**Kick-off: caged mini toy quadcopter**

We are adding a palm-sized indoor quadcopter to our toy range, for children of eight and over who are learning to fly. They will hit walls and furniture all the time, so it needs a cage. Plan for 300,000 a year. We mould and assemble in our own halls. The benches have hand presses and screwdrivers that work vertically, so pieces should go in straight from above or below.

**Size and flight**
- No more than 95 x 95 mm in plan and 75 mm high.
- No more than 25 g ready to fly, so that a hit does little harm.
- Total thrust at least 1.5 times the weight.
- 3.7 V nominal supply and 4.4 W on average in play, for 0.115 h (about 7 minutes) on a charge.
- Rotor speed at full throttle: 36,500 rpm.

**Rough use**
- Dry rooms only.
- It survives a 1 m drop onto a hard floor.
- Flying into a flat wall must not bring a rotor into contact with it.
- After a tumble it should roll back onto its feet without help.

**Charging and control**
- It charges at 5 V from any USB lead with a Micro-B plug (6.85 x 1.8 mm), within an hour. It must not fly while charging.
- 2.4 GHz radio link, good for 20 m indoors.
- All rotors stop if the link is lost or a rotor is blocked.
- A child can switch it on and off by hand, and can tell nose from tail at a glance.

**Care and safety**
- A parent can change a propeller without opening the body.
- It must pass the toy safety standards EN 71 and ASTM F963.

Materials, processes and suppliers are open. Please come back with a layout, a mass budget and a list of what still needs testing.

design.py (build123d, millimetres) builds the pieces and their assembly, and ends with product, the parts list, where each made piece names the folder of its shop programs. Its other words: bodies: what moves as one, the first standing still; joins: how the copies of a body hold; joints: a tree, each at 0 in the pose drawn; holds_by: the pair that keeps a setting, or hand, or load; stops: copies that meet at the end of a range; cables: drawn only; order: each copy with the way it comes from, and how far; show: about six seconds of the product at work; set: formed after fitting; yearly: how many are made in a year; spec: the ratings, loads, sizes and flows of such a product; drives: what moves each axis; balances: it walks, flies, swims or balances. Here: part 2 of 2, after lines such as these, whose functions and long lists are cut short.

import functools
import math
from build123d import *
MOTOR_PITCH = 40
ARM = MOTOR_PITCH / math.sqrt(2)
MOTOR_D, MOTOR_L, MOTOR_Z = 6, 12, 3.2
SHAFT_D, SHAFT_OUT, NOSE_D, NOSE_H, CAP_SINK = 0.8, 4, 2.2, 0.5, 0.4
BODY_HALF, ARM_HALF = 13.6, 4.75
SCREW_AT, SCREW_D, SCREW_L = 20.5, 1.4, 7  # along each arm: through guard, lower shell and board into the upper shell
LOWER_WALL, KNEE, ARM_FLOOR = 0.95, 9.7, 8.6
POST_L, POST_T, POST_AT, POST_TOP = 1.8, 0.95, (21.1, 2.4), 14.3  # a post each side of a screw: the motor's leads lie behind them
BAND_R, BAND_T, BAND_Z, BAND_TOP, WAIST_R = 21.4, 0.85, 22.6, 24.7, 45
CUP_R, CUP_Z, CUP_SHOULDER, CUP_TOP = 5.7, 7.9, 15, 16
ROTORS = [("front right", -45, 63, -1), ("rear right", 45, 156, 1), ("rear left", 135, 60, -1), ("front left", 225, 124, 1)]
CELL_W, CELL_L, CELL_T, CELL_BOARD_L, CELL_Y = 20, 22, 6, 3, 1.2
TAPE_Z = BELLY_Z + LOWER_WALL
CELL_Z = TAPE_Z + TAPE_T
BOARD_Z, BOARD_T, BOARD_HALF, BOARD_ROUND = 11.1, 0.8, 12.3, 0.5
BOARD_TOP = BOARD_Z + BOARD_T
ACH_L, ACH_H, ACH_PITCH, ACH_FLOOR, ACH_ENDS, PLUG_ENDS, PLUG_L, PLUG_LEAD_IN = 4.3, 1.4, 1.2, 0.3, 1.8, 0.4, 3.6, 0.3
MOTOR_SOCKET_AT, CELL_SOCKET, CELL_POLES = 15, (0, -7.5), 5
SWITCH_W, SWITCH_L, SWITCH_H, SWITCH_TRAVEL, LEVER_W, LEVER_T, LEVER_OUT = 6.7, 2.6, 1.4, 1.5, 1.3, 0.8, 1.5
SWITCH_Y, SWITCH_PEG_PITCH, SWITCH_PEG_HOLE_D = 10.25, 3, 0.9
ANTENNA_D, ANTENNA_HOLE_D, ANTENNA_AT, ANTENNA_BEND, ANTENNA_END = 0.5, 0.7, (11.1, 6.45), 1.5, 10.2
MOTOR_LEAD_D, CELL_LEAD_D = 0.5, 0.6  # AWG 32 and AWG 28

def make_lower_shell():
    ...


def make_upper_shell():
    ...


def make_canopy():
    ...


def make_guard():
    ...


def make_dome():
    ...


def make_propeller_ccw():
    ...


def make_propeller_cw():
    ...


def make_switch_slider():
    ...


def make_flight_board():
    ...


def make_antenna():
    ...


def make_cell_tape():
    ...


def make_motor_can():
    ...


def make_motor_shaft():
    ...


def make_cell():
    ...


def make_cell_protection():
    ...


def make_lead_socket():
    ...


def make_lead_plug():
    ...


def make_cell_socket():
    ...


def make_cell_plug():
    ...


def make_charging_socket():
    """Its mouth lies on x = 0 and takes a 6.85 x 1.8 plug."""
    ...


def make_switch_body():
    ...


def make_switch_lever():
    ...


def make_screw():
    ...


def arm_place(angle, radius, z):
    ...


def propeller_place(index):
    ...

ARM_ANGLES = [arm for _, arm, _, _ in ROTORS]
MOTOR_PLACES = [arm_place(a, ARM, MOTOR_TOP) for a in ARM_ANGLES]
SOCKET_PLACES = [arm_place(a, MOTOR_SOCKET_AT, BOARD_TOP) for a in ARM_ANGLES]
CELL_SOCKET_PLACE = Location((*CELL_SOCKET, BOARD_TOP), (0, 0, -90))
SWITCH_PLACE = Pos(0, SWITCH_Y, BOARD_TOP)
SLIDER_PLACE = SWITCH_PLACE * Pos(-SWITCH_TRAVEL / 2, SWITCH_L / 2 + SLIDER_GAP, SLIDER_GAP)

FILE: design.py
if __name__ == "__main__":
    can, shaft, socket, plug, screw = make_motor_can(), make_motor_shaft(), make_lead_socket(), make_lead_plug(), make_screw()
    assembly = Compound(children=[
        Location() * make_lower_shell(),  # Lower shell-1
        Location() * make_upper_shell(),  # Upper shell-1
        Location() * make_canopy(),  # Canopy-1
        Location() * make_guard(),  # Guard-1
        Location() * make_dome(),  # Dome-1
        propeller_place(0) * make_propeller_cw(),  # Green propeller CW-1
        propeller_place(1) * make_propeller_ccw(),  # Black propeller CCW-1
        propeller_place(2) * make_propeller_cw(),  # Black propeller CW-1
        propeller_place(3) * make_propeller_ccw(),  # Green propeller CCW-1
        *[place * can for place in MOTOR_PLACES],  # Motor can
        *[place * shaft for place in MOTOR_PLACES],  # Motor shaft
        Pos(0, CELL_Y + CELL_BOARD_L / 2, TAPE_Z) * make_cell_tape(),  # Cell tape-1
        Pos(0, CELL_Y, CELL_Z) * make_cell(),  # Cell-1
        Pos(0, CELL_Y, CELL_Z) * make_cell_protection(),  # Cell protection-1
        Pos(0, 0, BOARD_Z) * make_flight_board(),  # Flight board-1
        Pos(*ANTENNA_AT, BOARD_Z) * make_antenna(),  # Antenna-1
        *[place * socket for place in SOCKET_PLACES],  # Lead socket
        *[place * plug for place in SOCKET_PLACES],  # Lead plug
        CELL_SOCKET_PLACE * make_cell_socket(),  # Cell socket-1
        CELL_SOCKET_PLACE * make_cell_plug(),  # Cell plug-1
        Pos(-BODY_HALF, 0, BOARD_TOP) * make_charging_socket(),  # Charging socket-1
        SWITCH_PLACE * make_switch_body(),  # Power switch body-1
        SWITCH_PLACE * make_switch_lever(),  # Power switch lever-1
        SLIDER_PLACE * make_switch_slider(),  # Switch slider-1
        *[arm_place(a, SCREW_AT, CUP_Z) * Rot(180, 0, 0) * screw for a in ARM_ANGLES],  # Shell screw
    ])


def lead(place, d, colour, way):
    """A lead through (point, direction) pairs given in the frame of place."""
    turn = Location((0, 0, 0), place.orientation)
    return {"d": d, "finish": f"{colour} plastic", "through": [["frame", [round(v, 2) for v in (place * Pos(*p)).position], [round(v, 2) for v in (turn * Pos(*t)).position]] for p, t in way]}


PLUG_Z = BOARD_TOP + (ACH_H + ACH_FLOOR) / 2


def motor_lead(arm, side, colour):
    """From the brush cap round the foot of the can, up the duct, and between post and wall to the plug."""
    pair, riser, post = side * 0.3, -MOTOR_D / 2 - 0.55, POST_AT[0] - ARM
    channel = side * (POST_AT[1] + POST_T / 2 + ARM_HALF - LOWER_WALL) / 2
    return lead(arm_place(arm, ARM, 0), MOTOR_LEAD_D, colour, [
        ((riser + 3.2, pair, MOTOR_Z + CAP_SINK), (0, 0, -1)),
        ((riser + 3.2, pair, MOTOR_Z), (0, 0, -1)),
        ((riser + 1.6, pair, MOTOR_Z - 1.6), (-1, 0, 0)),
        ((riser, pair, MOTOR_Z), (0, 0, 1)),
        ((riser, pair, ARM_FLOOR + LOWER_WALL), (0, 0, 1)),
        ((riser - 0.7, channel * 0.6, BOARD_TOP), (-0.45, side * 0.7, 0.55)),
        ((post, channel, PLUG_Z + 0.3), (-1, 0, 0)),
        ((MOTOR_SOCKET_AT + ACH_L / 2 - ARM, side * ACH_PITCH / 2, PLUG_Z), (-1, 0, 0))])


# For the middle pole, the next and the outer one: (x, y) at which its lead rises, and the point and heading at which it turns in over the board
CELL_FAN = [((2.9, -12.2), (1.7, -11.9, 12.6), (-1, 0.4, 0.5)), ((3.9, -12), (2.3, -11.4, 12.2), (-1, 0.4, 0.6)), ((4.7, -12.1), (3.3, -11.4, 12.3), (-1, 0.8, 0.6))]


def cell_lead(pole, colour):
    """From the protection board, up through a notch beside the nose light, to the plug; its bow is the slack for plugging."""
    (x, y), turn, heading = CELL_FAN[abs(pole)]
    side = -1 if pole < 0 else 1
    way = [
        ((x, CELL_Y - CELL_L / 2, CELL_Z + CELL_T - 1.7), (0, -1, 0)),
        ((x, y, BOARD_Z - 1.1), (0, 0, 1)),
        (turn, heading),
        ((abs(pole) * ACH_PITCH, CELL_SOCKET[1] - ACH_L / 2, PLUG_Z), (0, 1, 0))]
    return lead(Location(), CELL_LEAD_D, colour, [[(side * a, b, c) for a, b, c in pair] for pair in way])


GREEN, BLACK = "#9ccb3f plastic", "#1c1c1c plastic"
MOTOR = "coreless motor 6 x 12, shaft 0.8, 3.7 V, 48000 rpm, in pairs: clockwise with red (plus) and blue leads, anticlockwise with white (plus) and black"
CELL = "lithium polymer pouch cell 602020, 3.7 V, 0.14 Ah, high-rate type for 25C discharge and 2C charge, with protection board and 10k NTC thermistor"
SWITCH = "slide switch SPDT PCM12, 0.3 A, 1.5 mm travel"
PROPELLERS = ["Green propeller CW-1", "Black propeller CCW-1", "Black propeller CW-1", "Green propeller CCW-1"]
ABOVE, BELOW = [0, 0, 1], [0, 0, -1]
copies = lambda name, count=4: [f"{name}-{n + 1}" for n in range(count)]
SOCKETS, PLUGS = [*copies("Lead socket"), "Cell socket-1"], [*copies("Lead plug"), "Cell plug-1"]
spin = lambda *turns: {f"{name} rotor": 360 * count for (name, *_), count in zip(ROTORS, turns)}

product = {
    "name": "Caged mini toy quadcopter",
    "yearly": 300000,
    "pieces": {
        "Lower shell": {"folder": "lower_shell", "material": "ABS", "finish": GREEN},
        "Upper shell": {"folder": "upper_shell", "material": "ABS", "finish": BLACK},
        "Canopy": {"folder": "canopy", "material": "ABS", "finish": BLACK, "set": True},
        "Guard": {"folder": "guard", "material": "PA6", "finish": GREEN},
        "Dome": {"folder": "dome", "material": "PP", "finish": GREEN},
        "Green propeller CW": {"folder": "propeller_cw", "material": "PA6", "finish": GREEN},
        "Black propeller CW": {"folder": "propeller_cw", "material": "PA6", "finish": BLACK},
        "Green propeller CCW": {"folder": "propeller_ccw", "material": "PA6", "finish": GREEN},
        "Black propeller CCW": {"folder": "propeller_ccw", "material": "PA6", "finish": BLACK},
        "Switch slider": {"folder": "switch_slider", "material": "PA6", "finish": BLACK},
        "Flight board": {"folder": "flight_board", "material": "FR4", "finish": "green"},
        "Antenna": {"folder": "antenna", "material": "copper", "finish": "copper"},
        "Cell tape": {"folder": "cell_tape", "material": "foam", "finish": "white foam"},
        "Motor can": {"bought": MOTOR, "material": "steel, nickel plated", "finish": "nickel", "grams": 1.33},
        "Motor shaft": {"bought": MOTOR, "material": "stainless steel", "finish": "steel", "grams": 0.068},
        "Cell": {"bought": CELL, "material": "foil pouch, lithium polymer", "finish": "silver foil", "grams": 3.7},
        "Cell protection": {"bought": CELL, "material": "circuit board under polyimide tape", "finish": "yellow tape", "grams": 0.3},
        "Lead socket": {"bought": "JST ACH socket BM02B-ACHSS, 2 poles, 2.5 A", "material": "PA6", "finish": "white plastic", "grams": 0.03},
        "Lead plug": {"bought": "JST ACH plug ACHR-02V-S, keyed, 2 poles, 2.5 A", "material": "PA6", "finish": "white plastic", "grams": 0.02},
        "Cell socket": {"bought": "JST ACH socket BM05B-ACHSS, 5 poles, 2 A each, two in parallel for 4 A", "material": "PA6", "finish": "white plastic", "grams": 0.06},
        "Cell plug": {"bought": "JST ACH plug ACHR-05V-S, keyed, 5 poles, 2 A each, two in parallel for 4 A", "material": "PA6", "finish": "white plastic", "grams": 0.05},
        "Charging socket": {"bought": "USB Micro-B socket 10118193, 1.8 A, 10000 cycles, with through-hole legs", "material": "stainless steel", "finish": "steel", "grams": 0.25},
        "Power switch body": {"bought": SWITCH, "material": "stainless steel", "finish": "steel", "grams": 0.07},
        "Power switch lever": {"bought": SWITCH, "material": "pom", "finish": "black plastic", "grams": 0.01},
        "Shell screw": {"bought": "TAPPING 1.4x7"},
    },
    "bodies": {
        "frame": ["Lower shell-1"],
        **{f"{name} rotor": [shaft, prop] for (name, *_), shaft, prop in zip(ROTORS, copies("Motor shaft"), PROPELLERS)},
        "switch lever": ["Power switch lever-1", "Switch slider-1"],
    },
    "joins": [
        *[[can, "Lower shell-1", "press"] for can in copies("Motor can")],
        *[[prop, shaft, "press"] for prop, shaft in zip(PROPELLERS, copies("Motor shaft"))],
        # The tape is self-adhesive on both sides
        ["Cell tape-1", "Lower shell-1", "glue"],
        ["Cell-1", "Cell tape-1", "glue"],
        # The cell's maker spot-welds the tabs to this board and tapes it to the pouch
        ["Cell protection-1", "Cell-1", "solder"],
        *[[part, "Flight board-1", "solder"] for part in [*SOCKETS, "Charging socket-1", "Power switch body-1", "Antenna-1"]],
        # The plugs click into their sockets' own friction locks
        *[[plug, socket, "press"] for plug, socket in zip(PLUGS, SOCKETS)],
        ["Canopy-1", "Upper shell-1", "stake"],
        # The guard goes straight up the pods. Each lip rides over its nib, the struts giving way, and the screws then lock the cups
        ["Guard-1", "Upper shell-1", "snap"],
        ["Dome-1", "Guard-1", "snap"],
    ],
    "joints": [
        *[{"name": f"{name} rotor", "type": "hinge", "on": "frame", "moves": f"{name} rotor", "at": list(place.position), "axis": [0, 0, hand]} for (name, _, _, hand), place in zip(ROTORS, MOTOR_PLACES)],
        {"name": "power", "type": "slide", "on": "frame", "moves": "switch lever", "at": [0, SWITCH_Y, BOARD_TOP + SWITCH_H / 2], "axis": [1, 0, 0], "range": [0, SWITCH_TRAVEL],
         "holds_by": ["Power switch body-1", "Power switch lever-1"]},
    ],
    "stops": [{"joint": "power", "at": at, "between": ["Power switch lever-1", "Power switch body-1"]} for at in (0, SWITCH_TRAVEL)],
    # Direct drive, 0.74 mN m an ampere. Hover: 5 g of thrust at 28,000 rpm and 0.23 mN m. Full throttle: 9 g at 36,500 rpm, 0.4 mN m and 0.6 A.
    # The 1.45 ohm winding would take 2.5 A at stall; the peak is what the board's limit of 0.8 A a motor leaves
    "drives": [{"joint": f"{name} rotor", "by": [can, shaft], "rated": 0.00025, "peak": 0.0006, "speed": 219000} for (name, *_), can, shaft in zip(ROTORS, copies("Motor can"), copies("Motor shaft"))],
    "balances": True,
    # Rails: CELL, 3.7 V through two poles of J5 each way (4 A), and behind the 10 milliohm shunt R8 VBAT: 1.2 A in play, 2.4 A at full throttle.
    #        Amplifier U5 gives the controller the current in every PWM period, and it cuts the pulses back at 3.2 A (the cell bears 3.5 A).
    #        +3V0, 30 mA from regulator U3 behind the power switch, which carries no motor current, for controller U1, inertial sensor U2, U5 and the nose light.
    #        VUSB, 5 V from Micro-B socket J6 through fuse F1 to charger U4, whose 0.26 A reach the cell only with the switch off. The tail
    #        light is lit until the cell is full. U4 stops on its timer, and waits while the cell's thermistor (white lead) reads too hot or too cold.
    # Motors 1 to 4: 0.8 A at most each from VBAT, switched by MOSFETs Q1 to Q4, over a pair of leads to J1 to J4. No brakes or encoders.
    #        Their pulses are staggered, so the shunt sees each one's own step; a blocked rotor draws three times its share, and all four stop within 0.2 s.
    # Stop: with the switch off, pull-downs hold all four MOSFETs off; in flight the controller cuts them on a lost signal,
    #        or once U2 shows that the craft has tipped over. It starts them only on the transmitter's command.
    "cables": [
        *[motor_lead(arm, side, colour) for _, arm, _, hand in ROTORS for side, colour in zip((-1, 1), ("red", "blue") if hand < 0 else ("white", "black"))],
        *[cell_lead(pole, colour) for pole, colour in enumerate(("black", "white", "red", "red", "black"), -2)],
    ],
    "order": [
        {"put": ["Lower shell-1"]},
        {"put": ["Cell tape-1"], "from": ABOVE, "travel": 15},
        {"put": ["Cell-1", "Cell protection-1"], "from": ABOVE, "travel": 15},
        *[{"put": [can, shaft], "from": ABOVE, "travel": 15} for can, shaft in zip(copies("Motor can"), copies("Motor shaft"))],
        {"group": "board", "steps": [
            {"put": ["Flight board-1"]},
            {"put": [*SOCKETS, "Charging socket-1"], "from": ABOVE, "travel": 5},
            {"put": ["Power switch body-1", "Power switch lever-1"], "from": ABOVE, "travel": 5},
            {"put": ["Antenna-1"], "from": ABOVE, "travel": 8}]},
        {"put": ["@board"], "from": ABOVE, "travel": 15},
        {"put": PLUGS, "from": ABOVE, "travel": 3},
        {"put": ["Switch slider-1"], "from": ABOVE, "travel": 6},
        {"group": "top", "steps": [{"put": ["Upper shell-1"]}, {"put": ["Canopy-1"], "from": ABOVE, "travel": 10}]},
        {"put": ["@top"], "from": ABOVE, "travel": 12},
        {"put": ["Guard-1"], "from": BELOW, "travel": 28},
        {"put": copies("Shell screw"), "from": BELOW, "travel": 18},
        {"put": PROPELLERS, "from": ABOVE, "travel": 12},
        {"put": ["Dome-1"], "from": ABOVE, "travel": 10},  # one foot after another, each socket backed from below
    ],
    "show": [
        {"move": {"power": SWITCH_TRAVEL}, "seconds": 0.5},
        {"light": True, "seconds": 0.3},
        {"move": spin(1, 1, 1, 1), "seconds": 1},
        {"move": spin(4, 4, 4, 4), "seconds": 1.2, "steady": True},
        {"move": spin(6, 8, 8, 6), "seconds": 1.2, "steady": True},
        {"move": spin(10, 10, 12, 8), "seconds": 1.2, "steady": True},
        {"move": spin(11, 11, 13, 9), "seconds": 0.8},
    ],
    "spec": {"size": [MOTOR_PITCH + 2 * BAND_R, MOTOR_PITCH + 2 * BAND_R, 74.4], "grams": 18.5, "volts": 3.7, "watts": 4.4, "run_hours": 0.115, "use": "toy, indoor", "drop_mm": 1000, "rpm": 36500},
}
